Hi, we need a small drop-leaf side table with a drawer for people in flats who sew, eat or write beside a chair and then want the floor back. It's moved several times a day by one person, without lifting, over boards and the odd rug edge. Folded, it must stand on a 500 mm square of floor, wheels or feet included. Open, I want at least 650 x 370 mm of top, somewhere between 640 and 800 mm high. Keep it under 10 kg. It should sit well with old dark furniture, and the top should carry a geometric pattern in natural wood colours, no print.

It must take 15 kg in the middle of the top and 2.5 kg anywhere on a raised leaf without tipping. A raised leaf should be within 1 mm of level with the top. The drawer takes our tray, 290 x 300 x 50 mm, with 2.5 kg in all. It should open 250 mm without dropping out, and it must lock, because of scissors and grandchildren. Nothing on the front should catch clothes. These are heated homes, dry in winter and damp in summer, so the pattern mustn't crack.

We'll make about 40 a year to order, and each should cost us no more than £650 in materials, fittings and labour. We're an ordinary cabinet shop: spray room, lathe, bandsaw, CNC router, veneer press, steam box, laser cutter, planers, spindle moulder and panel saw. We can buy from timber and sheet merchants, a fittings wholesaler, a metal turner, a foundry and an upholsterer.

---

**What the table has to survive**

The stated loads are small: 150 N on the top, 25 N on a leaf, 25 N in the drawer. The hard cases come from use. Someone puts the 25 N on a leaf's outer edge. Someone pushes the table while one foot is caught on a rug, for which I allow 100 N sideways at the floor. And someone tugs the locked drawer.

**Folding from 720 mm to a 500 mm square**

One wide leaf would be simplest. With a 416 mm fixed top it would need to be 234 mm wide to reach 650, and a hand on its edge would tip the table at about 50 N. Two leaves reaching 152 mm each give 720 mm open and move that point out to about 77 N. Folded, the leaves hang against the legs and the body is 443 mm wide.

A gate leg under each leaf would be steadier, but it adds two legs and their wheels for 25 N. Pull-out bars would fit above the drawer, but need guides and slots through both sides. I choose one wooden bracket per side, folded into the frame behind the hanging leaf. It is one board on an upright pin.

The bracket is beech, 16 mm thick, and reaches 113 mm past the joint, three quarters of the leaf. A load of 25 N at the edge puts 25 x 152/90 = 42 N on it, under 50 N with the leaf's own weight. I size the knuckles for 120 N: at 111 mm from the pin, over 60 mm between the rail's end knuckles, that pulls 222 N on the top one. About 160 mm² of wood beside the pin hole sees 1.4 MPa. The peak at the hole may be 4 to 5, against 7 or more for beech across the grain. The bracket's own two knuckles, 30 mm apart, take twice the pull, but along their grain: about 2 MPa in shear, against 8 or more. The 5 mm steel pin slips into 5.1 mm holes and is shut in by the top.

A wedge under the leaf takes up the height. Its ramp starts 0.5 mm inside the leaf's underside, so the bracket meets no step, and it ends in a flat, so nothing pushes the bracket back.

**The leaf joint**

A moulded rule joint would hide the gap when the leaf hangs. It needs matched cutters, and its overlap of about 10 mm would eat half of the top's 20 mm border. The cost aim decides for square edges, 0.6 mm apart, on bought brass table hinges. The pin lies 2.5 mm above the underside, and both lower edges are bevelled up to it; otherwise the leaf's corner would swing into the top. The upper edges meet at 2.5 degrees past level, which lifts the wedge about 4 mm, enough to swing the bracket under.

**A pattern that must not crack**

A solid top 416 mm wide, at roughly 0.2 % per point of moisture, moves about 3 mm over a four-point season. Veneers lying in several directions would not follow. The fixed top therefore has a 15 mm plywood core with mahogany lippings. The hinge-side lippings have a ledge under the core, so the hinge plates lie wholly on solid wood. Solid leaves, about a third as wide, would move about a third as much, but that strains the veneer as far as on a solid top. So they have plywood cores too, 14 mm thick, with mahogany lippings and 1 mm veneer on both faces, the lower one to balance the parquetry. Their longer hinge plates reach past the lipping, and all the screws hold in the core's face.

The pattern is square tiles set on the diagonal, 124 mm across the points, three to the top's width and one to the leaf's. Only three outlines are needed, whole, half and quarter, for all 47 tiles. They are laser-cut from 1 mm sawn veneer in six woods, which keeps a rich-looking top affordable.

**A frame with a hole in its front**

The legs are mahogany, 33 mm square at the head. Only their inner faces taper, to 19.9 mm at the castor, so the outer faces stay upright for the hanging leaves. Side and back aprons, 17 mm thick, have two tenons at each end. The tenons have round edges to fill routed mortises.

The drawer leaves the front with shallow rails. A push of 100 N at a foot, 699 mm below the top rail, pulls 100 x 699/122 = 573 N on the lower rail. Each end has twin upright tenons, whose flat cheeks give 504 mm² of long-grain glue: 1.1 MPa, which wood glue carries easily. A beech top rail takes the opposite force through a dovetail in each leg head. A band and a thin upper rail lap 8 mm deep over the heads and close the front.

Mahogany goes where it shows; beech and pine do the hidden work, again for cost.

**A drawer without a knob**

A knob would catch clothes, and so would a key left in as the handle. A finger pull is therefore routed into the drawer's face below the keyhole, 80 x 17 mm and 13 mm deep, and undercut 4 mm behind its 5 mm upper lip. The key only locks: half a turn throws the bolt 6 mm into the upper rail. A tug of 100 N on the locked drawer pulls 100 x 44 x 30/2000 = 66 N on each of the lock's two upper screws, against 500 N or more for 10 mm of mahogany. With the key out, only a rounded bead stands 1.5 mm proud of the drawer's face.

The front is 19 mm mahogany, half-blind dovetailed to 9 mm pine sides. Its ends lap over the legs and stop it. Inside there is 323 mm of width, 329 mm behind the lock and 58 mm of height, so the tray fits. The sides slide on beech runners between the aprons with 0.8 mm total play. Kickers 1 mm above them hold the tail down; at 250 mm out, 130 mm is still in the frame and the front dips about 2 mm. The bottom is 4 mm plywood, dry in its grooves.

A beech block, screwed on under the drawer's back, meets the lower rail at 290 mm and keeps the drawer from being pulled out. A stop at 250 mm would shut out the tray: tilted in over the lock, it stands 64 mm high at the upper rail, which leaves 59 mm. At 290 mm it stands 55 mm high and passes. A tug of 100 N puts about 100 N on each of the block's two screws, which 11 mm of pine holds.

**Rolling**

Bought brass cup castors do the moving. Their square sockets, 20 mm at the mouth, enclose the foot, and each is rated 45 kg, more than the whole loaded table.

**Making and putting together**

At 40 a year nothing earns special tooling. Frame parts, lippings and drawer parts are planed and routed, and runners and cleats are sawn from moulded lengths. Hinges, castors, lock, pins and screws are bought. Show faces are varnished after gluing up, and running faces are waxed.

1. Glue runners, kickers and cleats into the side aprons, then fit each pinned bracket with its rail, and then the legs.
2. Join the two sides with the back apron and lower rail. Add the upper rail, band and top rail, and fit the castors.
3. Lip the three cores, lay the parquetry and the leaves' backing, hinge the leaves to the top face down, and screw the top on from below through the cleats.
4. Glue the wedges into the leaves.
5. Build the drawer, slide it in and screw its stop on from below.

**Check against the brief**

- Folded footprint, 500 mm square: met, 446 x 454 mm with all wheels swivelled outward and the key out.
- Open top, 650 x 370 mm: met, 720 x 416 mm.
- Height, 640 to 800 mm: met, 720 mm.
- Mass under 10 kg: estimated at 8.5 kg, to be weighed.
- Rolling over boards and rug edges: missed at a bare rug edge. At a stiff 5 mm one the 24 mm wheels ask 84/2 x 9.7/7 = 58 N. With a wheel caught, a push of 14 Nm / 0.72 m = 19 N at the top tips the table, so it needs larger wheels. Which castor has them, with a lock and a socket for the foot, has to be worked out. Even 50 mm ones, about the most the 500 mm square allows, ask 84/2 x 15/20 = 32 N, so a beech strip 600 mm long, not in the model yet, must go out with each table, to be taped along such a rug. It rises to 5 mm over 40 mm from a 0.5 mm edge, which asks 84/2 x 3.4/11.5 = 12 N of the 24 mm wheels. Boards and strip are to be tested, and the test must show from what thickness a rug needs it.
- 15 kg on the top: met by calculation. Counting only a 200 mm strip of core over the 276 mm between cleats, bending is 1.4 MPa, against 20 or more for plywood. A load in the middle stands between the wheels, so it can't tip the table.
- 2.5 kg on a leaf: met on the estimated mass. With the wheels trailing inward the table resists about 84 N x 170 mm = 14 Nm; the load at the edge asks 25 N x 183 mm = 4.6 Nm.
- Leaf within 1 mm of level: met by calculation for a flat leaf as drawn, but can be missed over the seasons; how far the leaf cups over the seasons, with its plywood core, is to be tested. The edge lies 0.4 mm high, or about 0.25 mm low once the pin's play is taken up. But the bracket's 57 mm of beech, from the foot of its lower knuckle up, can move 57 x 4 x 0.3 % = 0.7 mm, about 1.2 mm at the leaf's edge, which can take it past the limit. A wedge that can be adjusted has to be worked out.
- Drawer: met by calculation. It takes the tray, locks, and opens past 250 mm to a stop at 290 mm, with 90 mm still in the frame.
- Nothing to catch clothes: met above the castors, and only with the key out; left in the lock, its bow stands proud. The routed pull lets it stay out. Near the floor a wheel can stand 19 mm forward of the legs, and a larger one up to (500 - 416)/2 = 42 mm. Whether a long hem catches there is to be tried with the chosen castor, which needs a guard if it does.
- Dark look and a pattern in natural wood: met, with mahogany and six veneers.
- Pattern not cracking: to be tested through a winter, the leaves above all. Solid, they would move 4 x 0.2 = 0.8 % at any width, as a solid top would, so all the parquetry lies on plywood.
- £650: not costed. The square joint, three tile outlines, plywood core, plain hidden woods and bought fittings serve it.

Weak spots: a person leaning on a leaf's edge tips the table at about 77 N. Each bracket therefore needs a gate leg after all; its place, with the leaf's corners loaded, has to be worked out, and 1.4 kg is left for the pair and the larger castors together. The castors have no brake and can roll away from a leaning hand, so two must lock. A hanging leaf leaves an open step of about 14 mm. With 2.5 kg aboard the drawer needs an estimated 15 N at 250 mm and 25 N at its stop. With the wheels caught, about 13 N there tips the table, so as drawn the other hand must steady the top. That stays open: slides or low-friction strips that bring the pull below 13 N have to be worked out.

Open points, none of them in the model that follows:
- Holding up release: gate legs, castors, adjustable leaf wedges, the drawer's slides or low-friction strips and the strip for rug edges, then mass, cost and the tests above with them.

design.py (build123d, millimetres) builds the pieces and their assembly, and ends with product, the parts list, where each made piece names the folder of its shop programs. Its other words: bodies: what moves as one, the first standing still; joins: how the copies of a body hold; joints: a tree, each at 0 in the pose drawn; stops: copies that meet at the end of a range; order: each copy with the way it comes from, and how far; show: about six seconds of the product at work; beside: lies by the product; carries: the load of its use; yearly: how many are made in a year; spec: the ratings, loads, sizes and flows of such a product. Part 1 of 2:

FILE: design.py
"""Drop-leaf side table in mahogany, with a parquetry top, one drawer and brass cup castors."""
from math import cos, radians, sin, tan

from build123d import *


# Top and leaves
HEIGHT, TOP, TOP_T, VENEER = 720, 416, 16, 1
LEAF_W, LEAF_EDGE_R = 152, 1.5
LOZENGE, TILE_GAP, STRING_W = 124, 0.1, 2  # a lozenge's diagonal; the pale line round the top's field
FIELD = 3 * LOZENGE
CORNER_R = 1.5  # corners of the routed recesses
CORE, CORE_T = FIELD + 2 * STRING_W, TOP_T - VENEER  # plywood under the parquetry
LEDGE_W, LEDGE_H = 10, 8  # the core lies on a ledge of each side lipping
LIPPING_W = (TOP - CORE) / 2
UNDER = HEIGHT - TOP_T
JOINT_GAP = 0.6  # between the square edges of top and raised leaf
LEAF_DOWN, LEAF_UP = -0.6, 92.5  # the leaf hangs against the legs, and lifts past level until the edges meet

# Table hinge 32 x 65
HINGE_W, HINGE_T, HINGE_R, SHORT_PLATE, LONG_PLATE = 32, 1.5, 3, 22, 43
BARREL_D, HINGE_PIN_D, HINGE_KNUCKLES, HINGE_YS = 5, 2.5, 5, (-125, 125)
SHORT_HOLES, LONG_HOLES = [(-10, -11), (-14, 0), (-10, 11)], [(22, -11), (35, 0), (22, 11)]
SEAT_PLAY, BARREL_SLOT_W, BARREL_SLOT_DEEP = 0.1, 6, 5.5
PIN_H = BARREL_D / 2  # above the top's underside; both edges of the joint are bevelled up to it
FACE_H = TOP_T - PIN_H

# Frame
FRAME_W, FRIEZE_Z, LEG, CUP_Z = 408, 570, 33, 55
CUP_MOUTH, CUP_BOTTOM, TIP_L, CUP_PLAY = 20, 16, 20, 0.1  # the castor's square socket; the leg stands on its floor
FOOT, TIP = CUP_MOUTH - CUP_PLAY, CUP_BOTTOM - CUP_PLAY
FRIEZE, SPAN_X, SPAN_Y = UNDER - FRIEZE_Z, FRAME_W - 2 * LEG, TOP - 2 * LEG
RAIL_H, UPPER_RAIL_H, OPENING_H = 14, 8, 71.5
OPENING_Z = FRIEZE_Z + RAIL_H
UPPER_RAIL_Z = OPENING_Z + OPENING_H
BAND_Z = UPPER_RAIL_Z + UPPER_RAIL_H
APRON_T, LAP = 17, 8  # band, upper rail and drawer front lap over the leg heads
MORTISE_W, MORTISE_DEEP, TENON_L, GLUE_GAP, RELIEF_D = 6, 18.5, 18, 0.2, 5
APRON_TENONS = [(22, 55), (75, 108)]  # centres of their round edges, from the apron's lower edge
RAIL_TENON_YS, RAIL_TENON_ZS = (12, 24), (3.5, 10.5)  # twin upright tenons, so that the cheeks are glued to the leg's long grain
TENON_T = MORTISE_W - GLUE_GAP
TOP_RAIL_H, TIE_W, TIE_L, TIE_ANGLE = 10, 16, 18, 82  # the top rail ties the front legs by a dovetail in each head
TIE_Y, TIE_FLARE = (LAP + LEG) / 2, TIE_L / tan(radians(TIE_ANGLE))
RUNNER_W, RUNNER_T, HOUSING = 18, 10, 5  # runners, kickers and cleats are housed in the side aprons
STRIP_L = SPAN_Y - 1  # short of the legs, so that the tenon shoulders close
CLEAT_W, CLEAT_H, TOP_SCREW_X, TOP_SCREW_YS = 33, 18, 145, (-140, 0, 140)

# Swinging brackets under the leaves
BRACKET_L, BRACKET_H, BRACKET_T, BRACKET_DROP = 125, 75, 16, 2.5
OGEE_R, OGEE_ANGLE, KNUCKLES, KNUCKLE_PLAY, SOCKET_GAP = 70, 45, 5, 0.5, 0.5
PIVOT_D, PIVOT_L, PIVOT_HOLE_D, PUNCH_HOLE_D, PIVOT_OUT = 5, 70, 5.1, 3, 0.5
FLY_SCREW_YS, FLY_SCREW_DOWN, BRACKET_SWING = (50, 145), 30, 93.5
FINGER_L, FINGER_DEEP = 20, 11.5  # room for a fingertip behind the folded bracket's end
WEDGE_X, WEDGE_W, WEDGE_YS = 100, 20, (-35, -5, 20)  # from the hinge pin; start of its ramp, start and end of its flat
WEDGE_SUNK, WEDGE_TOE, BRACKET_SAG = 2.5, 2, 0.25  # the ramp starts under the leaf's surface; the pin's play lets the bracket sink
WEDGE_L, WEDGE_Y = WEDGE_YS[-1] - WEDGE_YS[0], (WEDGE_YS[0] + WEDGE_YS[-1]) / 2
KNUCKLE_H, SOCKET_X = BRACKET_H / KNUCKLES, BRACKET_T / 2 + SOCKET_GAP
OGEE_RUN, OGEE_RISE = OGEE_R * sin(radians(OGEE_ANGLE)), OGEE_R * (1 - cos(radians(OGEE_ANGLE)))  # of each arc
FLY_X, FLY_Z = SPAN_X / 2 + APRON_T + BRACKET_T / 2, UNDER - BRACKET_H

# Drawer
FRONT_W, BEAD_W, BEAD_PROUD = 388, 3, 1.5
DRAWER_GAP, FRONT_RISE = 1, 0.5  # over and beside the front; the sides carry it clear of the lower rail
KEYHOLE_D, KEY_SLOT_W, KEY_SLOT_L = 7, 4, 11
DRAWER_H, DRAWER_Z = OPENING_H - DRAWER_GAP - FRONT_RISE, OPENING_Z + FRONT_RISE
DRAWER_L, DRAWER_W = 380, SPAN_X - 0.8
FRONT_T, SIDE_T, BACK_T, BOTTOM_T, BOTTOM_Z, BACK_Y = 19, 9, 12, 4, 8, 356
GROOVE_DEEP, GROOVE_PLAY, BOTTOM_PLAY, BOTTOM_SCREW_XS = 4, 0.2, 0.5, (-80, 80)
TAIL_W, TAIL_L, TAIL_ANGLE, TAIL_ZS = 12, 8, 76, (10, 35, 60)  # half-blind dovetails
SIDE_WEB, TAIL_FLARE = SIDE_T - GROOVE_DEEP, TAIL_L / tan(radians(TAIL_ANGLE))
BACK_L, BACK_H = DRAWER_W - 2 * SIDE_WEB - GLUE_GAP, DRAWER_H - BOTTOM_Z - BOTTOM_T
BOTTOM_Y = FRONT_T - GROOVE_DEEP + BOTTOM_PLAY
BOTTOM_W, BOTTOM_L = BACK_L - 2 * BOTTOM_PLAY, BACK_Y + BACK_T - BOTTOM_Y
SIDE_ZS, LEAD_L, LEAD_H = (-FRONT_RISE, DRAWER_H), 8, 2  # the sides' rear corners are cut back as a lead-in
DRAWER_OUT, STOP_W, STOP_H, STOP_SCREW_XS = 290, 60, 15, (-20, 20)  # far enough out for the tray to be tilted in
STOP_L = BACK_Y + BACK_T - DRAWER_OUT - LEG  # from the drawer's back forward to where it meets the lower rail
PULL_L, PULL_H, PULL_DEEP, PULL_Z = 80, 17, 13, 21  # finger pull routed into the front
PULL_LIP, PULL_HOOK = 5, 4  # its upper edge is undercut behind a lip
SHORT_BEAD_DEEP = LAP - 0.5  # clear of the legs when the drawer is shut

# Drawer lock 50 x 40 behind the keyhole
LOCK_W, LOCK_H, LOCK_PLATE, LOCK_BOX, LOCK_T, BACKSET = 50, 40, 1.5, 30, 8, 20
BOLT_W, BOLT_T, BOLT_L, THROW, STRIKE_L, STRIKE_W = 14, 4, 16.5, 7, 22, 6
LOCK_HOLES = [(x, z) for x in (-20, 20) for z in (-10, 10)]
KEY_Z = DRAWER_H - BACKSET

# The lock's pipe key; it is taken out and lies by the table
KEY_D, KEY_BORE, KEY_L, BOW_R, BIT_L, BIT_T, BIT_REACH = 6, 3.7, 50, 10, 4.5, 3, 10.5
KEY_AT, KEY_WAY = (-50, 35), 57

# Square cup castor
CUP_WALL, CUP_FLOOR, RIM_W, RIM_H = 1, 2, 24, 2
WHEEL_D, WHEEL_W, WHEEL_CROWN, TRAIL, AXLE_D = 24, 8, 3, 17, 3
BOSS_D, BOSS_Z, HORN_T, HORN_R, SWIVEL_D, CASTOR_PLAY = 8, 16, 2, 4, 4, 0.1
CUP_BASE_Z = CUP_Z - TIP_L - CUP_FLOOR
CUP_SCREW_ZS = (48, 43)  # staggered, so that the two screws pass each other
SWIVELS = (220, 305, 10, 105)  # the way each wheel trails

# Countersunk wood screws: diameter, length, pilot, clearance hole
FRAME_SCREW, HINGE_SCREW = (3.5, 30, 2.5, 4), (3, 12, 2.1, 3.3)
BOTTOM_SCREW, CUP_SCREW = (3, 16, 1.9, 3.3), (2.5, 10, 1.75, 2.8)
TIP_ROOM = 0.5

# Parquetry of sawn veneers, row by row: the top from back to front, a leaf from its hinge outward
TOP_WOODS = ["Walnut Teak Walnut Teak", "Walnut Teak Teak", "Walnut Cherry Rosewood Walnut", "Walnut Cherry Cherry",
             "Walnut Walnut Cherry Teak", "Teak Acacia Walnut", "Teak Maple Teak Teak"]
LEAF_WOODS = ["Walnut Maple Maple Cherry", "Cherry Cherry Maple", "Walnut Walnut Cherry Walnut"]


def block(x, y, z, mode=Mode.ADD):
    """A box between the two limits given for each axis."""
    with Locations((sum(x) / 2, sum(y) / 2, sum(z) / 2)):
        Box(abs(x[1] - x[0]), abs(y[1] - y[0]), abs(z[1] - z[0]), mode=mode)


def cut(x, y, z):
    block(x, y, z, Mode.SUBTRACT)


def about(size, middle=0):
    return middle - size / 2, middle + size / 2


def facing(point, normal):
    return Plane(point, z_dir=normal).location


def pilot_depth(screw, through):
    return screw[1] - through + TIP_ROOM


def pilots(places, screw, through):
    """Pilot holes for screws that first pass through so much of another piece."""
    with Locations(*places):
        Cylinder(screw[2] / 2, pilot_depth(screw, through), align=(Align.CENTER, Align.CENTER, Align.MAX), mode=Mode.SUBTRACT)


def countersinks(places, screw, depth):
    with Locations(*places):
        CounterSinkHole(screw[3] / 2, screw[0], depth, counter_sink_angle=90)


# ---- Frame ----

def mortises(front):
    """Each upright mortise of a leg: the inner face it is in, and its two ends as (from the outer face, height)."""
    upright = lambda face, ats, spans: [(face, (at, FRIEZE_Z + a), (at, FRIEZE_Z + b)) for at in ats for a, b in spans]
    across = upright("x", RAIL_TENON_YS, [RAIL_TENON_ZS]) if front else upright("x", [APRON_T / 2], APRON_TENONS)
    return upright("y", [LEG - APRON_T + MORTISE_W / 2], APRON_TENONS) + across


def cup_holes(hand=1, middle=0):
    """Where a castor's two screws enter its cup, and the way each head faces."""
    reach = lambda z: CUP_WALL + (CUP_MOUTH - (CUP_MOUTH - CUP_BOTTOM) * (CUP_Z - z) / TIP_L) / 2
    return [((middle + x * reach(z), middle + y * reach(z), z), (x, y, 0)) for (x, y), z in zip(((1, 0), (0, 1)), CUP_SCREW_ZS[::hand])]


def leg(front, hand):
    """Origin on the floor under the outer arris; the two inner faces taper, toward hand * x and +y."""
    with BuildPart() as part:
        for z, size, middle in (CUP_Z - TIP_L, TIP, FOOT / 2), (CUP_Z, FOOT, FOOT / 2), (FRIEZE_Z, LEG, LEG / 2):
            with BuildSketch(Plane.XY.offset(z)), Locations((middle, middle)):
                Rectangle(size, size)
        loft(ruled=True)
        block((0, LEG), (0, LEG), (FRIEZE_Z, UNDER))
        for face, a, b in mortises(front):
            with BuildSketch(Plane.YZ.offset(LEG) if face == "x" else Plane.XZ.offset(-LEG)):
                SlotCenterPoint((Vector(a) + Vector(b)) / 2, b, MORTISE_W)
            extrude(amount=MORTISE_DEEP, both=True, mode=Mode.SUBTRACT)
        if front:
            cut((0, LEG), (0, LAP), (UPPER_RAIL_Z, UNDER))
            with BuildSketch(Plane.XZ), Locations(((FRAME_W - FRONT_W) / 2 - DRAWER_GAP, OPENING_Z)):
                RectangleRounded(LEG, FRIEZE, CORNER_R, align=Align.MIN)
            extrude(amount=-LAP, mode=Mode.SUBTRACT)
            with Locations((LEG - TIE_L / 2, TIE_Y, UNDER - TOP_RAIL_H)):  # dovetail socket for the top rail, with the cutter's round end
                Cone(TIE_W / 2, TIE_W / 2 - TIE_FLARE, TIE_L, rotation=(0, 90, 0), mode=Mode.SUBTRACT)
            with BuildSketch(Plane.XY.offset(UNDER)), Locations((LEG - TIE_L / 2, TIE_Y)):
                Trapezoid(TIE_W, TIE_L, TIE_ANGLE, rotation=-90)
            extrude(amount=-TOP_RAIL_H, mode=Mode.SUBTRACT)
        pilots([facing(*hole) for hole in cup_holes(hand, FOOT / 2)], CUP_SCREW, 0)
        if hand < 0:
            mirror(about=Plane.YZ, mode=Mode.REPLACE)
    return part.part


def make_front_left_leg():
    return leg(True, 1)


def make_front_right_leg():
    return leg(True, -1)


def make_back_left_leg():
    return leg(False, -1)


def make_back_right_leg():
    return leg(False, 1)


def tenoned_board(span, width, thick, tenons):
    """Lies along x between its shoulders; the tenons' edges are round, so that they fill the mortises and locate the board."""
    with BuildPart() as part:
        block(about(span), (0, width), (0, thick))
        with BuildSketch(Plane.YZ):
            for a, b in tenons:
                SlotCenterPoint((Vector(a) + Vector(b)) / 2, b, TENON_T)
        extrude(amount=span / 2 + TENON_L, both=True)
    return part.part


SIDE_TENONS, BACK_TENONS = [[((a, z), (b, z)) for a, b in APRON_TENONS] for z in (TENON_T / 2, APRON_T / 2)]
RAIL_TENONS = [[(y, z) for z in RAIL_TENON_ZS] for y in RAIL_TENON_YS]
HOUSING_ZS = (OPENING_Z - RUNNER_T, UPPER_RAIL_Z, UNDER - CLEAT_H)  # undersides of runner, kicker and cleat
APRON_HOLES = [(-y, FRIEZE - FLY_SCREW_DOWN, 0) for y in FLY_SCREW_YS]


def make_side_apron():
    """Set back behind the bracket, so that its inner face guides the drawer."""
    with BuildPart() as part:
        add(tenoned_board(SPAN_Y, FRIEZE, APRON_T, SIDE_TENONS))
        for z in HOUSING_ZS:
            cut(about(SPAN_Y), (z - FRIEZE_Z, z - FRIEZE_Z + RUNNER_T + GLUE_GAP), (APRON_T - HOUSING, APRON_T))
        pilots([facing(p, (0, 0, -1)) for p in APRON_HOLES], FRAME_SCREW, BRACKET_T)
    return part.part


def make_back_apron():
    return tenoned_board(SPAN_X, FRIEZE, APRON_T, BACK_TENONS)


def make_lower_rail():
    return tenoned_board(SPAN_X, LEG, RAIL_H, RAIL_TENONS)


def make_upper_rail():
    with BuildPart() as part:
        with BuildSketch():
            Rectangle(FRAME_W, LAP, align=(Align.CENTER, Align.MIN))
            Rectangle(SPAN_X, LEG, align=(Align.CENTER, Align.MIN))
            with Locations((0, LAP + RELIEF_D / 2)), GridLocations(SPAN_X, 0, 2, 1):
                Circle(RELIEF_D / 2, mode=Mode.SUBTRACT)
            with Locations((0, FRONT_T + LOCK_T / 2)):
                SlotOverall(STRIKE_L, STRIKE_W, mode=Mode.SUBTRACT)  # takes the lock's bolt
        extrude(amount=UPPER_RAIL_H)
    return part.part


def make_band():
    """Glued along its length to the upper rail, and by its rebate to the top rail."""
    with BuildPart() as part:
        block(about(FRAME_W), (0, LAP), (0, UNDER - BAND_Z))
        block(about(SPAN_X), (0, APRON_T), (0, UNDER - TOP_RAIL_H - BAND_Z))
    return part.part


TIE_ROOT = (TIE_W - GLUE_GAP) / 2 - TIE_FLARE  # half width of the dovetail at its shoulder
TIE_RELIEF = TIE_ROOT + CORNER_R / sin(radians(TIE_ANGLE))


def make_top_rail():
    """Drops into the heads of the front legs, behind the band; its shoulders are relieved for the cutter."""
    with BuildPart() as part:
        with BuildSketch():
            Rectangle(SPAN_X, LEG - LAP)
            with PolarLocations((SPAN_X + TIE_L) / 2, 2):
                Trapezoid(TIE_W - GLUE_GAP, TIE_L, TIE_ANGLE, rotation=90)
            with GridLocations(SPAN_X, 2 * TIE_RELIEF, 2, 2):
                Circle(CORNER_R, mode=Mode.SUBTRACT)
        extrude(amount=TOP_RAIL_H)
    return part.part


def make_runner():
    """Under the drawer's side as a runner, flush with the lower rail; over it as a kicker."""
    with BuildPart() as part:
        block((-RUNNER_W, HOUSING), about(STRIP_L), (0, RUNNER_T))
    return part.part


CLEAT_SECTION = [(-CLEAT_W, 0), (HOUSING, 0), (HOUSING, RUNNER_T), (0, RUNNER_T), (0, CLEAT_H), (-CLEAT_W, CLEAT_H)]
CLEAT_HOLES = [(TOP_SCREW_X - SPAN_X / 2, y, 0) for y in TOP_SCREW_YS]


def make_top_cleat():
    with BuildPart() as part:
        with BuildSketch(Plane.XZ):
            Polygon(*CLEAT_SECTION, align=None)
        extrude(amount=STRIP_L / 2, both=True)
        countersinks([facing(p, (0, 0, -1)) for p in CLEAT_HOLES], FRAME_SCREW, CLEAT_H)
    return part.part


# ---- Leaf brackets ----

def sockets(first):
    """The gaps between knuckles, as heights; the bracket's knuckles rest on the rail's, with the play above them."""
    return [(k * KNUCKLE_H, (k + 1) * KNUCKLE_H + first * KNUCKLE_PLAY) for k in range(first, KNUCKLES, 2)]


def knuckled_board(length, height, first):
    """Runs along +x from the centre of its rounded knuckles."""
    with BuildPart() as part:
        with BuildSketch():
            Circle(BRACKET_T / 2)
            Rectangle(length, BRACKET_T, align=(Align.MIN, Align.CENTER))
        extrude(amount=height)
        for gap in sockets(first):
            cut(about(2 * SOCKET_X), about(BRACKET_T), gap)
    return part.part


FLY_HOLES = [(y, -BRACKET_T / 2, BRACKET_H - FLY_SCREW_DOWN) for y in FLY_SCREW_YS]


def make_bracket_rail():
    with BuildPart() as part:
        add(knuckled_board(STRIP_L / 2, BRACKET_H, 1))
        with Locations((0, -PIVOT_OUT, BRACKET_H - PIVOT_L)):  # the pin slips in from above, is shut in by the top, and can be pushed out from below
            CounterSinkHole(PUNCH_HOLE_D / 2, PIVOT_HOLE_D / 2, counter_sink_angle=118)
        countersinks([facing(p, (0, -1, 0)) for p in FLY_HOLES], FRAME_SCREW, BRACKET_T)
    return part.part


def make_bracket():
    """Swings out under the raised leaf, whose wedge then rests on its top edge."""
    start, turn, tip = [(BRACKET_L - (2 - k) * OGEE_RUN, k * OGEE_RISE) for k in range(3)]
    with BuildPart() as part:
        add(knuckled_board(BRACKET_L, BRACKET_H - BRACKET_DROP, 0))
        with BuildSketch(Plane.XZ):
            with BuildLine():
                RadiusArc(start, turn, -OGEE_R)
                RadiusArc(turn, tip, OGEE_R)
                Polyline(tip, (BRACKET_L, 0), start)
            make_face()
        extrude(amount=BRACKET_T, both=True, mode=Mode.SUBTRACT)
        cut((BRACKET_L - FINGER_L, BRACKET_L), (-BRACKET_T / 2, FINGER_DEEP - BRACKET_T / 2), (0, BRACKET_H))
        Hole(PIVOT_HOLE_D / 2)
    return part.part


WEDGE_SECTION = [(WEDGE_YS[0], WEDGE_SUNK), (WEDGE_YS[0], WEDGE_SUNK - WEDGE_TOE),
                 *[(y, -BRACKET_DROP - BRACKET_SAG) for y in WEDGE_YS[1:]], (WEDGE_YS[-1], WEDGE_SUNK)]


def make_leaf_wedge():
    """Let into the leaf's underside: the bracket runs up the ramp, and on the flat, right to its stop, the leaf is level."""
    with BuildPart() as part:
        with BuildSketch(Plane.YZ):
            Polygon(*WEDGE_SECTION, align=None)
        extrude(amount=WEDGE_W / 2, both=True)
    return part.part


# ---- Top and leaves ----

CORE_HOLES = [(side * TOP_SCREW_X, y, 0) for side in (-1, 1) for y in TOP_SCREW_YS]


def make_top_core():
    """Two edges are rebated to lie on the side lippings' ledges."""
    with BuildPart() as part:
        block(about(CORE), about(CORE), (LEDGE_H, CORE_T))
        block(about(CORE - 2 * (LEDGE_W + GLUE_GAP)), about(CORE), (0, LEDGE_H))
        pilots([facing(p, (0, 0, -1)) for p in CORE_HOLES], FRAME_SCREW, CLEAT_H)
    return part.part


def make_end_lipping():
    with BuildPart() as part:
        block(about(CORE), about(LIPPING_W), (0, TOP_T))
    return part.part


def hinge_holes(holes, z):
    return [(x, middle + y, z) for middle in HINGE_YS for x, y in holes]


def hinge_seats(holes):
    """Sinks the two hinges flush in the underside; the pin is the y axis."""
    with BuildPart(mode=Mode.PRIVATE) as seats:
        with BuildSketch(Plane.XY.offset(-PIN_H)), Locations(*[((LONG_PLATE - SHORT_PLATE) / 2, y) for y in HINGE_YS]):
            RectangleRounded(SHORT_PLATE + LONG_PLATE + 2 * SEAT_PLAY, HINGE_W + 2 * SEAT_PLAY, HINGE_R)
        extrude(amount=HINGE_T)
        with BuildSketch(Plane.XY.offset(-PIN_H)), Locations(*[(0, y) for y in HINGE_YS]):
            SlotCenterToCenter(HINGE_W, BARREL_SLOT_W, rotation=90)
        extrude(amount=BARREL_SLOT_DEEP)
    add(seats.part, mode=Mode.SUBTRACT)
    pilots([facing(p, (0, 0, -1)) for p in hinge_holes(holes, HINGE_T - PIN_H)], HINGE_SCREW, HINGE_T)

def make_side_lipping():
    """The top's border on the hinge side; the hinge pin lies in its square edge."""
    ledge = LEDGE_H - PIN_H
    with BuildPart() as part:
        with BuildSketch(Plane.XZ):
            Polygon((0, 0), (0, FACE_H), (-LIPPING_W, FACE_H), (-LIPPING_W, ledge), (-LIPPING_W - LEDGE_W, ledge),
                    (-LIPPING_W - LEDGE_W, -PIN_H), (-PIN_H, -PIN_H), align=None)
        extrude(amount=TOP / 2, both=True)
        with BuildSketch(Plane.XY.offset(-PIN_H)):  # the ledge stops short of the end lippings
            with Locations((-LIPPING_W - LEDGE_W / 2, 0)), GridLocations(0, CORE + LIPPING_W, 1, 2):
                Rectangle(LEDGE_W, LIPPING_W)
            with Locations((-LIPPING_W - RELIEF_D / 2, 0)), GridLocations(0, CORE, 1, 2):
                Circle(RELIEF_D / 2)
        extrude(amount=LEDGE_H, mode=Mode.SUBTRACT)
        hinge_seats(SHORT_HOLES)
    return part.part


WEDGE_RELIEFS = (WEDGE_W - CORNER_R, WEDGE_L - CORNER_R)  # the cutter runs into the corners of the wedge's seat


LEAF_FIELD = about(LOZENGE, LEAF_W / 2), about(FIELD)


def leaf_piece(x, y, z=about(2 * TOP_T)):
    """What a leaf has between these limits, drawn level, about its hinge pin; lippings stand round a core veneered on both faces."""
    with BuildPart() as part:
        block((JOINT_GAP, LEAF_W), about(TOP), (-PIN_H, FACE_H))
        chamfer(part.edges().group_by(Axis.Z)[0].sort_by(Axis.X)[0], PIN_H)
        fillet(part.edges().group_by(Axis.Z)[-1].sort_by(Axis.X)[1:], LEAF_EDGE_R)
        with BuildSketch(Plane.XY.offset(-PIN_H)), Locations((WEDGE_X, WEDGE_Y)):
            Rectangle(WEDGE_W + GLUE_GAP, WEDGE_L + GLUE_GAP)
            with GridLocations(*WEDGE_RELIEFS, 2, 2):
                Circle(CORNER_R)
        extrude(amount=WEDGE_SUNK, mode=Mode.SUBTRACT)
        hinge_seats(LONG_HOLES)
        block(x, y, z, Mode.INTERSECT)
    return part.part


def make_leaf_core():
    return leaf_piece(*LEAF_FIELD, (VENEER - PIN_H, FACE_H - VENEER))


def make_leaf_backing():
    return leaf_piece(*LEAF_FIELD, (-TOP_T, VENEER - PIN_H))


def make_leaf_hinge_lipping():
    return leaf_piece((0, LEAF_FIELD[0][0]), about(2 * TOP))


def make_leaf_edge_lipping():
    return leaf_piece((LEAF_FIELD[0][1], 2 * LEAF_W), about(2 * TOP))


def make_leaf_end_lipping():
    return leaf_piece(LEAF_FIELD[0], (FIELD / 2, TOP))


TILE = LOZENGE / 2 - TILE_GAP

def veneer(corners):
    with BuildPart() as part:
        with BuildSketch():
            Polygon(*corners, align=None)
        extrude(amount=VENEER)
    return part.part


def make_lozenge():
    return veneer([(TILE, 0), (0, TILE), (-TILE, 0), (0, -TILE)])


def make_half_lozenge():
    return veneer([(TILE, 0), (0, TILE), (-TILE, 0)])


def make_quarter_lozenge():
    return veneer([(0, 0), (TILE, 0), (0, TILE)])


def make_stringing():
    with BuildPart() as part:
        with BuildSketch():
            Trapezoid(CORE, STRING_W, 45)
        extrude(amount=VENEER)
    return part.part


def parquetry(rows, body, place):
    """Each tile of a field as (piece, body, place); tiles on its edges are halves, in its corners quarters."""
    tiles, last = [], len(rows) - 1
    for r, row in enumerate(rows):
        for k, wood in enumerate(row.split()):
            c = 2 * k + r % 2
            inward = ((c == 0) - (c == 6), (r == last) - (r == 0))
            shape = ("lozenge", "half lozenge", "quarter lozenge")[sum(map(abs, inward))]
            turn = {(-1, 0): 90, (0, -1): 180, (1, 0): 270, (-1, 1): 90, (-1, -1): 180, (1, -1): 270}.get(inward, 0)
            tiles.append((f"{wood} {shape}", body, place * Location(((c - 3) * LOZENGE / 2, (last / 2 - r) * LOZENGE / 2), turn)))
    return tiles


# ---- Drawer: origin under the middle of its face ----

GROOVE_ZS = about(BOTTOM_T + 2 * GROOVE_PLAY, BOTTOM_Z + BOTTOM_T / 2)
SOCKET_END = DRAWER_W / 2 - SIDE_WEB


def tail(width):
    """A dovetail or its socket: flat flanks toward +x, and round on the other side, as the cutter leaves them."""
    with BuildPart() as part:
        with BuildSketch(Plane.YZ):
            Trapezoid(width, TAIL_L, TAIL_ANGLE, rotation=-90)
        extrude(amount=SIDE_WEB)
        Cone(width / 2, width / 2 - TAIL_FLARE, TAIL_L, arc_size=180, align=(Align.CENTER, Align.MIN, Align.CENTER), rotation=(-90, 0, 90))
    return part.part


def make_drawer_front():
    """Its ends lap over the leg heads and stop the drawer there."""
    socket = tail(TAIL_W)
    with BuildPart() as part:
        block(about(FRONT_W - 2 * BEAD_W), (0, LAP), (BEAD_W, DRAWER_H - BEAD_W))
        block(about(DRAWER_W), (LAP, FRONT_T), (0, DRAWER_H))
        with Locations(*[Location((side * SOCKET_END, FRONT_T - TAIL_L / 2, z), (0, 90 - 90 * side, 0)) for side in (-1, 1) for z in TAIL_ZS]):
            add(socket, mode=Mode.SUBTRACT)
        cut(about(DRAWER_W), (FRONT_T - GROOVE_DEEP, FRONT_T), GROOVE_ZS)
        with BuildSketch(Plane.XZ), Locations((0, KEY_Z)):
            Circle(KEYHOLE_D / 2)
            with Locations((0, -KEY_SLOT_L / 2)):
                SlotCenterToCenter(KEY_SLOT_L, KEY_SLOT_W, rotation=90)
        extrude(amount=-FRONT_T, mode=Mode.SUBTRACT)
        for y, z in (0, PULL_Z), (PULL_LIP, PULL_Z + PULL_HOOK):  # the pull's mouth, then the undercut behind its lip
            with BuildSketch(Plane.XZ.offset(-y)), Locations((0, z)):
                SlotOverall(PULL_L, PULL_H)
            extrude(amount=y - PULL_DEEP, mode=Mode.SUBTRACT)
        pilots([facing((x, FRONT_T, KEY_Z + z), (0, 1, 0)) for x, z in LOCK_HOLES], HINGE_SCREW, LOCK_PLATE)
    return part.part


def bead(length, deep):
    """Cock bead, mitred; its outer face is toward +z."""
    with BuildPart() as part:
        with BuildSketch(Plane.YZ):
            Circle(BEAD_PROUD)
            Rectangle(deep, BEAD_W, align=(Align.MIN, Align.CENTER))
        extrude(amount=length / 2, both=True)
        with BuildSketch(Plane.XZ):
            Trapezoid(length, BEAD_W, 45, rotation=180)
        extrude(amount=2 * LAP, both=True, mode=Mode.INTERSECT)
    return part.part


def make_long_bead():
    return bead(FRONT_W, LAP)


def make_short_bead():
    return bead(DRAWER_H, SHORT_BEAD_DEEP)


def drawer_side(hand):
    """Its outer face is x = 0, its inner face toward hand * x."""
    dovetail = tail(TAIL_W - GLUE_GAP)
    with BuildPart() as part:
        with BuildSketch(Plane.YZ):
            low, high = SIDE_ZS
            Polygon((FRONT_T, low), (DRAWER_L - LEAD_L, low), (DRAWER_L, low + LEAD_H),
                    (DRAWER_L, high - LEAD_H), (DRAWER_L - LEAD_L, high), (FRONT_T, high), align=None)
        extrude(amount=SIDE_T)
        with Locations(*[Location((SIDE_WEB, FRONT_T - TAIL_L / 2, z), (0, 180, 0)) for z in TAIL_ZS]):
            add(dovetail)
        split(bisect_by=Plane.YZ.offset(SIDE_T), keep=Keep.BOTTOM)
        cut((SIDE_WEB, SIDE_T), (0, DRAWER_L), GROOVE_ZS)
        cut((SIDE_WEB, SIDE_T), about(BACK_T + GLUE_GAP, BACK_Y + BACK_T / 2), SIDE_ZS)
        if hand < 0:
            mirror(about=Plane.YZ, mode=Mode.REPLACE)
    return part.part


def make_left_drawer_side():
    return drawer_side(1)


def make_right_drawer_side():
    return drawer_side(-1)


BACK_HOLES = [(x, BACK_T / 2, 0) for x in BOTTOM_SCREW_XS]
BOTTOM_HOLES = [(x, BOTTOM_L - BACK_T / 2, 0) for x in BOTTOM_SCREW_XS]


def make_drawer_back():
    with BuildPart() as part:
        block(about(BACK_L), (0, BACK_T), (0, BACK_H))
        pilots([facing(p, (0, 0, -1)) for p in BACK_HOLES], BOTTOM_SCREW, BOTTOM_T)
        pilots([facing((x, BACK_T / 2, 0), (0, 0, -1)) for x in STOP_SCREW_XS], FRAME_SCREW, STOP_H + BOTTOM_T)
    return part.part


def make_drawer_bottom():
    with BuildPart() as part:
        block(about(BOTTOM_W), (0, BOTTOM_L), (0, BOTTOM_T))
        countersinks([facing(p, (0, 0, -1)) for p in BOTTOM_HOLES], BOTTOM_SCREW, BOTTOM_T)
        with Locations(*[(x, BOTTOM_L - BACK_T / 2, 0) for x in STOP_SCREW_XS]):
            Hole(FRAME_SCREW[3] / 2)
    return part.part


STOP_HOLES = [(x, STOP_L - BACK_T / 2, 0) for x in STOP_SCREW_XS]


def make_drawer_stop():
    """Screwed on from below once the drawer is in; its front end meets the lower rail."""
    with BuildPart() as part:
        block(about(STOP_W), (0, STOP_L), (0, STOP_H))
        countersinks([facing(p, (0, 0, -1)) for p in STOP_HOLES], FRAME_SCREW, STOP_H)
    return part.part


# ---- Bought parts ----

def make_screw(screw):
    r, length = screw[0] / 2, screw[1]
    with BuildPart() as part:
        with BuildSketch(Plane.XZ):
            Polygon((0, 0), (0, -length), (0.1, -length), (r, 2.4 * r - length), (r, -r), (2 * r, 0), align=None)
        revolve(axis=Axis.Z)
    return part.part


def make_bracket_pin():
    with BuildPart() as part:
        Cylinder(PIVOT_D / 2, PIVOT_L, align=(Align.CENTER, Align.CENTER, Align.MIN))
        chamfer(part.edges().filter_by(GeomType.CIRCLE), PIVOT_D / 10)
    return part.part


def hinge_plate(reach, holes, first):
    """One plate of a table hinge, open flat; the countersinks are on the side away from the barrel."""
    way, pitch = (1 if reach > 0 else -1), HINGE_W / HINGE_KNUCKLES
    plate = (-PIN_H, HINGE_T - PIN_H)
    with BuildPart() as part:
        block((way * (PIN_H + 0.2), reach), about(HINGE_W), plate)
        fillet(part.edges().filter_by(Axis.Z).group_by(Axis.X)[-1 if way > 0 else 0], HINGE_R)
        for k in range(first, HINGE_KNUCKLES, 2):
            y, wide = (k + 0.5) * pitch - HINGE_W / 2, pitch - 0.2 * first
            block((0, way * BARREL_D), about(wide, y), plate)
            with Locations(facing((0, y, 0), (0, 1, 0))):
                Cylinder(BARREL_D / 2, wide)
        countersinks([facing((x, y, -PIN_H), (0, 0, -1)) for x, y in holes], HINGE_SCREW, HINGE_T)
        Cylinder(HINGE_PIN_D / 2 + 0.03 * first, HINGE_W, rotation=(90, 0, 0), mode=Mode.SUBTRACT if first else Mode.ADD)
    return part.part


def make_hinge_short_plate():
    return hinge_plate(-SHORT_PLATE, SHORT_HOLES, 0)


def make_hinge_long_plate():
    return hinge_plate(LONG_PLATE, LONG_HOLES, 1)


def make_lock_case():
    """Origin on the key's axis, at the back of the drawer front."""
    with BuildPart() as part:
        block(about(LOCK_W), (0, LOCK_PLATE), (BACKSET - LOCK_H, BACKSET))
        block(about(LOCK_BOX), (0, LOCK_T), (BACKSET - LOCK_H, BACKSET))
        cut(about(BOLT_W + 0.2), about(BOLT_T + 0.2, LOCK_T / 2), (BACKSET - BOLT_L, BACKSET))
        with BuildSketch(Plane.XZ):
            Circle(KEYHOLE_D / 2)
            Rectangle(KEY_SLOT_W, KEY_SLOT_L, align=(Align.CENTER, Align.MAX))
        extrude(amount=-LOCK_PLATE, mode=Mode.SUBTRACT)
        with BuildSketch(Plane.XZ.offset(-LOCK_PLATE)):
            Circle(KEY_SLOT_L)  # room for the key's bit
            Circle(KEYHOLE_D / 4, mode=Mode.SUBTRACT)  # the pin that the pipe key turns on
        extrude(amount=2 * LOCK_PLATE - LOCK_T, mode=Mode.SUBTRACT)
        countersinks([facing((x, LOCK_PLATE, z), (0, 1, 0)) for x, z in LOCK_HOLES], HINGE_SCREW, LOCK_PLATE)
    return part.part


def make_lock_bolt():
    with BuildPart() as part:
        block(about(BOLT_W), about(BOLT_T, LOCK_T / 2), (BACKSET - BOLT_L, BACKSET))
    return part.part


def make_key():
    """Along +x from its tip; half a turn throws the bolt."""
    with BuildPart() as part:
        with BuildSketch(Plane.YZ):
            Circle(KEY_D / 2)
        extrude(amount=KEY_L - BOW_R - KEY_D / 4)
        with Locations((KEY_L, 0)):
            Cylinder(BOW_R + KEY_D / 2, BIT_T)
            Hole(BOW_R - KEY_D / 4)
        block((0, BIT_L), (0, BIT_REACH), about(BIT_T))
        with BuildSketch(Plane.YZ):
            Circle(KEY_BORE / 2)
        extrude(amount=LOCK_T, mode=Mode.SUBTRACT)
    return part.part


CUP_SCREWS = [facing(*hole) for hole in cup_holes()]


def make_castor_cup():
    """Origin on the floor under the swivel pin, which is riveted to the cup."""
    with BuildPart() as part:
        for z, size in (CUP_BASE_Z, CUP_BOTTOM + 2 * CUP_WALL), (CUP_Z, CUP_MOUTH + 2 * CUP_WALL):
            with BuildSketch(Plane.XY.offset(z)):
                Rectangle(size, size)
        loft()
        with BuildSketch(Plane.XY.offset(CUP_Z)):
            RectangleRounded(RIM_W, RIM_W, CUP_WALL)
        extrude(amount=-RIM_H)
        for z, size in (CUP_Z - TIP_L, CUP_BOTTOM), (CUP_Z, CUP_MOUTH):
            with BuildSketch(Plane.XY.offset(z)):
                Rectangle(size, size)
        loft(mode=Mode.SUBTRACT)
        countersinks(CUP_SCREWS, CUP_SCREW, 2 * CUP_WALL)
        with BuildSketch(Plane.XY.offset(BOSS_Z - CASTOR_PLAY)):
            Circle(SWIVEL_D / 2)
        extrude(amount=CUP_BASE_Z - BOSS_Z + CASTOR_PLAY)
        with BuildSketch(Plane.XY.offset(BOSS_Z - CASTOR_PLAY)):
            Circle(0.8 * SWIVEL_D)
        extrude(amount=-CUP_WALL)
    return part.part


def make_castor_fork():
    axle, wide = (TRAIL, WHEEL_D / 2), WHEEL_W + 2 * HORN_T
    with BuildPart() as part:
        with BuildSketch(Plane.XZ):
            with BuildLine():
                Polyline((TRAIL, WHEEL_D / 2 - HORN_R), (BOSS_D / 2, BOSS_Z), (0, BOSS_Z), (0, BOSS_Z + BOSS_D), (BOSS_D / 2, BOSS_Z + BOSS_D),
                         Vector(axle) + Vector(HORN_R, 0).rotate(Axis.Z, 45))
                CenterArc(axle, HORN_R, -90, 135)
            make_face()
        extrude(amount=wide / 2, both=True)
        with BuildSketch():
            Polygon((0, BOSS_D / 2), (0, -BOSS_D / 2), (BOSS_D / 2, -wide / 2), (2 * TRAIL, -wide / 2), (2 * TRAIL, wide / 2), (BOSS_D / 2, wide / 2), align=None)
        extrude(amount=CUP_Z, mode=Mode.INTERSECT)
        with BuildSketch(Plane.XY.offset(BOSS_Z)):
            Circle(BOSS_D / 2)
        extrude(amount=CUP_BASE_Z - BOSS_Z)
        Hole(SWIVEL_D / 2 + CASTOR_PLAY / 2)
        with Locations(facing((TRAIL, 0, WHEEL_D / 2), (0, 1, 0))):
            Cylinder(WHEEL_D / 2 + CUP_WALL, WHEEL_W + 4 * CASTOR_PLAY, mode=Mode.SUBTRACT)
            Cylinder(AXLE_D / 2, wide + CUP_WALL)
    return part.part


def make_castor_wheel():
    with BuildPart() as part:
        Cylinder(WHEEL_D / 2, WHEEL_W, rotation=(90, 0, 0))
        fillet(part.edges().filter_by(GeomType.CIRCLE), WHEEL_CROWN)
        Cylinder(AXLE_D / 2 + CASTOR_PLAY / 2, WHEEL_W, rotation=(90, 0, 0), mode=Mode.SUBTRACT)
    return part.part


# ---- Places: the left side is the right side turned half round ----

SIDES = {"left": Rot(0, 0, 180), "right": Rot(0, 0, 0)}
PINS = {side: turn * Pos(TOP / 2, 0, UNDER + PIN_H) for side, turn in SIDES.items()}
LEAVES = {side: pin * Rot(0, 90, 0) for side, pin in PINS.items()}
PIVOTS = {side: turn * Location((FLY_X + PIVOT_OUT, 0, FLY_Z), -90) for side, turn in SIDES.items()}
FLY_RAILS = [turn * Location((FLY_X, 0, FLY_Z), 90) for turn in SIDES.values()]
CLEATS = [turn * Pos(SPAN_X / 2, 0, UNDER - CLEAT_H) for turn in SIDES.values()]
CORNERS = [(-1, -1), (1, -1), (1, 1), (-1, 1)]
LEGS = [Location((x * FRAME_W / 2, y * TOP / 2, 0), 90 + 90 * y) for x, y in CORNERS]
CUPS = [Location((x * (FRAME_W - FOOT) / 2, y * (TOP - FOOT) / 2, 0), 90 * k) for k, (x, y) in enumerate(CORNERS)]
FORKS = [Location(cup.position, angle) for cup, angle in zip(CUPS, SWIVELS)]
WHEELS = [fork * Pos(TRAIL, 0, WHEEL_D / 2) for fork in FORKS]
DRAWER = Pos(0, -TOP / 2, DRAWER_Z)
LOCK, BOTTOM = DRAWER * Pos(0, FRONT_T, KEY_Z), DRAWER * Pos(0, BOTTOM_Y, BOTTOM_Z)
STOP = DRAWER * Pos(0, DRAWER_OUT + LEG, BOTTOM_Z - STOP_H)
BEADS = DRAWER * Pos(0, 0, DRAWER_H / 2)
TILES = parquetry(TOP_WOODS, "frame", Pos(0, 0, HEIGHT - VENEER))
for side, place in LEAVES.items():
    TILES += parquetry(LEAF_WOODS, f"{side} leaf", place * Location((LEAF_W / 2, 0, FACE_H - VENEER), 90))


def laid(piece, tile):
    return [place * tile for name, _, place in TILES if name == piece]


if __name__ == "__main__":
    side_apron, runner, cleat, fly_rail, bracket = make_side_apron(), make_runner(), make_top_cleat(), make_bracket_rail(), make_bracket()
    side_lipping, end_lipping, stringing = make_side_lipping(), make_end_lipping(), make_stringing()
    leaf_core, leaf_backing, leaf_end = make_leaf_core(), make_leaf_backing(), make_leaf_end_lipping()
    leaf_hinge_side, leaf_edge = make_leaf_hinge_lipping(), make_leaf_edge_lipping()
    lozenge, half, quarter = make_lozenge(), make_half_lozenge(), make_quarter_lozenge()
    long_bead, short_bead, pin, wedge = make_long_bead(), make_short_bead(), make_bracket_pin(), make_leaf_wedge()
    short_plate, long_plate = make_hinge_short_plate(), make_hinge_long_plate()
    cup, fork, wheel = make_castor_cup(), make_castor_fork(), make_castor_wheel()
    frame_screw, hinge_screw, bottom_screw, cup_screw = map(make_screw, (FRAME_SCREW, HINGE_SCREW, BOTTOM_SCREW, CUP_SCREW))
    sides, down = SIDES.values(), (0, 0, -1)
    assembly = Compound(children=[
        LEGS[0] * make_front_left_leg(),  # Front left leg-1
        LEGS[1] * make_front_right_leg(),  # Front right leg-1
        LEGS[2] * make_back_right_leg(),  # Back right leg-1
        LEGS[3] * make_back_left_leg(),  # Back left leg-1
        *[s * Plane((SPAN_X / 2 + APRON_T, 0, FRIEZE_Z), (0, -1, 0), (-1, 0, 0)).location * side_apron for s in sides],  # Side apron
        Location((0, TOP / 2, FRIEZE_Z), (90, 0, 0)) * make_back_apron(),  # Back apron-1
        Pos(0, -TOP / 2, FRIEZE_Z) * make_lower_rail(),  # Lower rail-1
        Pos(0, -TOP / 2, UPPER_RAIL_Z) * make_upper_rail(),  # Upper rail-1
        Pos(0, -TOP / 2, BAND_Z) * make_band(),  # Band-1
        Pos(0, TIE_Y - TOP / 2, UNDER - TOP_RAIL_H) * make_top_rail(),  # Top rail-1
        *[s * Pos(SPAN_X / 2, 0, HOUSING_ZS[0]) * runner for s in sides],  # Runner
        *[s * Pos(SPAN_X / 2, 0, HOUSING_ZS[1]) * runner for s in sides],  # Kicker
        *[place * cleat for place in CLEATS],  # Top cleat
        *[place * fly_rail for place in FLY_RAILS],  # Bracket rail
        *[place * bracket for place in PIVOTS.values()],  # Bracket
        *[place * Pos(0, 0, BRACKET_H - PIVOT_L) * pin for place in PIVOTS.values()],  # Bracket pin

        *[place * facing(p, (0, -1, 0)) * frame_screw for place in FLY_RAILS for p in FLY_HOLES],  # Rail screw
        Pos(0, 0, UNDER) * make_top_core(),  # Top core-1
        *[place * side_lipping for place in PINS.values()],  # Side lipping
        *[s * Pos(0, (CORE + LIPPING_W) / 2, UNDER) * end_lipping for s in sides],  # End lipping
        *[Rot(0, 0, 90 * k) * Pos(0, -(FIELD + STRING_W) / 2, HEIGHT - VENEER) * stringing for k in range(4)],  # Stringing
        *[place * facing(p, down) * frame_screw for place in CLEATS for p in CLEAT_HOLES],  # Top screw
        *[place * leaf_core for place in LEAVES.values()],  # Leaf core
        *[place * leaf_backing for place in LEAVES.values()],  # Leaf backing
        *[place * leaf_hinge_side for place in LEAVES.values()],  # Leaf hinge lipping
        *[place * leaf_edge for place in LEAVES.values()],  # Leaf edge lipping
        *[place * Location((x, 0, 0), turn) * leaf_end for place in LEAVES.values() for x, turn in ((0, 0), (LEAF_W, 180))],  # Leaf end lipping
        *[place * Pos(WEDGE_X, 0, -PIN_H) * wedge for place in LEAVES.values()],  # Leaf wedge
        *laid("Maple lozenge", lozenge),  # Maple lozenge
        *laid("Cherry lozenge", lozenge),  # Cherry lozenge
        *laid("Teak lozenge", lozenge),  # Teak lozenge
        *laid("Walnut lozenge", lozenge),  # Walnut lozenge
        *laid("Acacia lozenge", lozenge),  # Acacia lozenge
        *laid("Rosewood lozenge", lozenge),  # Rosewood lozenge
        *laid("Maple half lozenge", half),  # Maple half lozenge
        *laid("Cherry half lozenge", half),  # Cherry half lozenge
        *laid("Teak half lozenge", half),  # Teak half lozenge
        *laid("Walnut half lozenge", half),  # Walnut half lozenge
        *laid("Cherry quarter lozenge", quarter),  # Cherry quarter lozenge
        *laid("Teak quarter lozenge", quarter),  # Teak quarter lozenge
        *laid("Walnut quarter lozenge", quarter),  # Walnut quarter lozenge
        *[place * Pos(0, y) * short_plate for place in PINS.values() for y in HINGE_YS],  # Hinge short plate
        *[place * Pos(0, y) * long_plate for place in LEAVES.values() for y in HINGE_YS],  # Hinge long plate
        *[place * facing(p, down) * hinge_screw for place in PINS.values() for p in hinge_holes(SHORT_HOLES, -PIN_H)],  # Hinge screw
        *[place * facing(p, down) * hinge_screw for place in LEAVES.values() for p in hinge_holes(LONG_HOLES, -PIN_H)],  # Leaf screw
        DRAWER * make_drawer_front(),  # Drawer front-1
        *[BEADS * Rot(0, a, 0) * Pos(0, 0, (DRAWER_H - BEAD_W) / 2) * long_bead for a in (0, 180)],  # Long bead
        *[BEADS * Rot(0, a, 0) * Pos(0, 0, (FRONT_W - BEAD_W) / 2) * short_bead for a in (90, 270)],  # Short bead
        DRAWER * Pos(-DRAWER_W / 2, 0) * make_left_drawer_side(),  # Left drawer side-1
        DRAWER * Pos(DRAWER_W / 2, 0) * make_right_drawer_side(),  # Right drawer side-1
        DRAWER * Pos(0, BACK_Y, BOTTOM_Z + BOTTOM_T) * make_drawer_back(),  # Drawer back-1
        BOTTOM * make_drawer_bottom(),  # Drawer bottom-1
        *[BOTTOM * facing(p, down) * bottom_screw for p in BOTTOM_HOLES],  # Bottom screw
        STOP * make_drawer_stop(),  # Drawer stop-1
        *[STOP * facing(p, down) * frame_screw for p in STOP_HOLES],  # Stop screw
        LOCK * make_lock_case(),  # Lock case-1
        LOCK * make_lock_bolt(),  # Lock bolt-1
        *[LOCK * facing((x, LOCK_PLATE, z), (0, 1, 0)) * hinge_screw for x, z in LOCK_HOLES],  # Lock screw
        Location((*KEY_AT, KEY_D / 2), KEY_WAY) * make_key(),  # Key-1
        *[place * cup for place in CUPS],  # Castor cup
        *[place * fork for place in FORKS],  # Castor fork
        *[place * wheel for place in WHEELS],  # Castor wheel
        *[place * hole * cup_screw for place in CUPS for hole in CUP_SCREWS],  # Castor screw
    ])


# ---- The product ----

def copies(piece, count, group=1):
    """The names of the group-th lot of so many copies."""
    return [f"{piece}-{(group - 1) * count + k + 1}" for k in range(count)]


def way(place, direction):
    return [round(v, 6) for v in (place * Pos(direction)).position - place.position]


def put(names, direction, travel=40):
    return {"put": names.split(", ") if isinstance(names, str) else names, "from": direction, "travel": travel}


def made(name, material, finish=None):
    return {name: {"folder": name.lower().replace(" ", "_"), "material": material, "finish": finish or material}}


def wood_screw(screw):
    return {"bought": f"WOOD {screw[0]}x{screw[1]}", "finish": "brass"}


def unit(name, grams, finish="brass"):
    return {"bought": name, "material": "brass", "finish": finish, "grams": grams}


OLD_BRASS = "#6b583c brass"
HINGE = "brass table hinge 32 x 65 x 1.5, 3 screws a plate"
CASTOR = "brass square cup castor, socket 20, wheel 24, 45 kg"
DRAWER_LOCK = "brass lever drawer lock 50 x 40, backset 20, for a pipe key"
UP, DOWN, LEFT, RIGHT, FRONT, BACK = [0, 0, 1], [0, 0, -1], [-1, 0, 0], [1, 0, 0], [0, -1, 0], [0, 1, 0]

TILE_NAMES = [(f"{name}-{sum(t[0] == name for t in TILES[:k + 1])}", body) for k, (name, body, _) in enumerate(TILES)]
tiles_on = lambda body: [name for name, on in TILE_NAMES if on == body]

TONES = {"maple": "#e0975a", "cherry": "#b0683a", "teak": "#86593c", "acacia": "#94603a", "walnut": "#6c422b", "rosewood": "#43302a"}  # under amber varnish

# Varnish goes on after gluing up and sanding, and wax on all that the drawer runs on, so glue faces are bare; both are listed with each piece
pieces = {}
for name in ("Front left leg", "Front right leg", "Back right leg", "Back left leg", "Side apron", "Back apron", "Lower rail", "Upper rail",
             "Band", "Side lipping", "End lipping", "Leaf backing", "Leaf hinge lipping", "Leaf edge lipping", "Leaf end lipping",
             "Drawer front", "Long bead", "Short bead"):
    pieces |= made(name, "mahogany")
for name in "Top rail", "Top cleat", "Bracket rail", "Bracket", "Leaf wedge", "Drawer stop":
    pieces |= made(name, "beech")
for name, wood in ("Runner", "beech"), ("Left drawer side", "pine"), ("Right drawer side", "pine"):
    pieces |= made(name, wood, f"waxed {wood}")
for name, _, _ in TILES:
    wood = name.split()[0].lower()
    pieces |= made(name, wood, TONES[wood] + " " + wood)
pieces |= made("Top core", "plywood") | made("Leaf core", "plywood") | made("Drawer bottom", "plywood") | made("Drawer back", "pine") | made("Stringing", "maple") | {
    "Kicker": pieces["Runner"], "Bracket pin": {"bought": f"ISO2338 {PIVOT_D}x{PIVOT_L}"},
    "Rail screw": wood_screw(FRAME_SCREW), "Top screw": wood_screw(FRAME_SCREW), "Stop screw": wood_screw(FRAME_SCREW), "Bottom screw": wood_screw(BOTTOM_SCREW),
    "Hinge screw": wood_screw(HINGE_SCREW), "Leaf screw": wood_screw(HINGE_SCREW), "Lock screw": wood_screw(HINGE_SCREW),
    "Castor screw": wood_screw(CUP_SCREW), "Hinge short plate": unit(HINGE, 11, OLD_BRASS), "Hinge long plate": unit(HINGE, 18, OLD_BRASS),
    "Lock case": unit(DRAWER_LOCK, 55), "Lock bolt": unit(DRAWER_LOCK, 7), "Key": unit("brass pipe key 6 x 63, sold with the drawer lock", 17, OLD_BRASS),
    "Castor cup": unit(CASTOR, 22, OLD_BRASS), "Castor fork": unit(CASTOR, 14, OLD_BRASS), "Castor wheel": unit(CASTOR, 28, OLD_BRASS)}

drawer = ["Drawer front-1", "Left drawer side-1", "Right drawer side-1", "Drawer back-1", "Drawer bottom-1", "Lock case-1",
          *copies("Long bead", 2), *copies("Short bead", 2), *copies("Bottom screw", 2), *copies("Lock screw", 4),
          "Drawer stop-1", *copies("Stop screw", 2)]
bodies = {"frame": ["Top core-1"], "drawer": drawer, "bolt": ["Lock bolt-1"]}
joints = [{"name": "drawer", "type": "slide", "on": "frame", "moves": "drawer", "at": list(DRAWER.position), "axis": FRONT,
           "range": [0, DRAWER_OUT]},
          {"name": "bolt", "type": "slide", "on": "drawer", "moves": "bolt", "at": list(LOCK.position), "axis": UP, "range": [0, THROW],
           "holds_by": ["Lock case-1", "Lock bolt-1"]}]  # the key throws the bolt
stops = [{"joint": "drawer", "at": 0, "between": ["Drawer front-1", "Front left leg-1"]},
         {"joint": "drawer", "at": DRAWER_OUT, "between": ["Drawer stop-1", "Lower rail-1"]}]
glued = [("Top core-1", name) for name in tiles_on("frame") + copies("Stringing", 4) + copies("Side lipping", 2) + copies("End lipping", 2)]
glued += [("Drawer front-1", name) for name in copies("Long bead", 2) + copies("Short bead", 2)] + [("Band-1", "Upper rail-1"), ("Band-1", "Top rail-1")]
glued += zip(copies("Stringing", 4), ("End lipping-1", "Side lipping-2", "End lipping-2", "Side lipping-1"))
side_groups, leaf_groups, hanging, wedges, castors = [], [], [], [], []
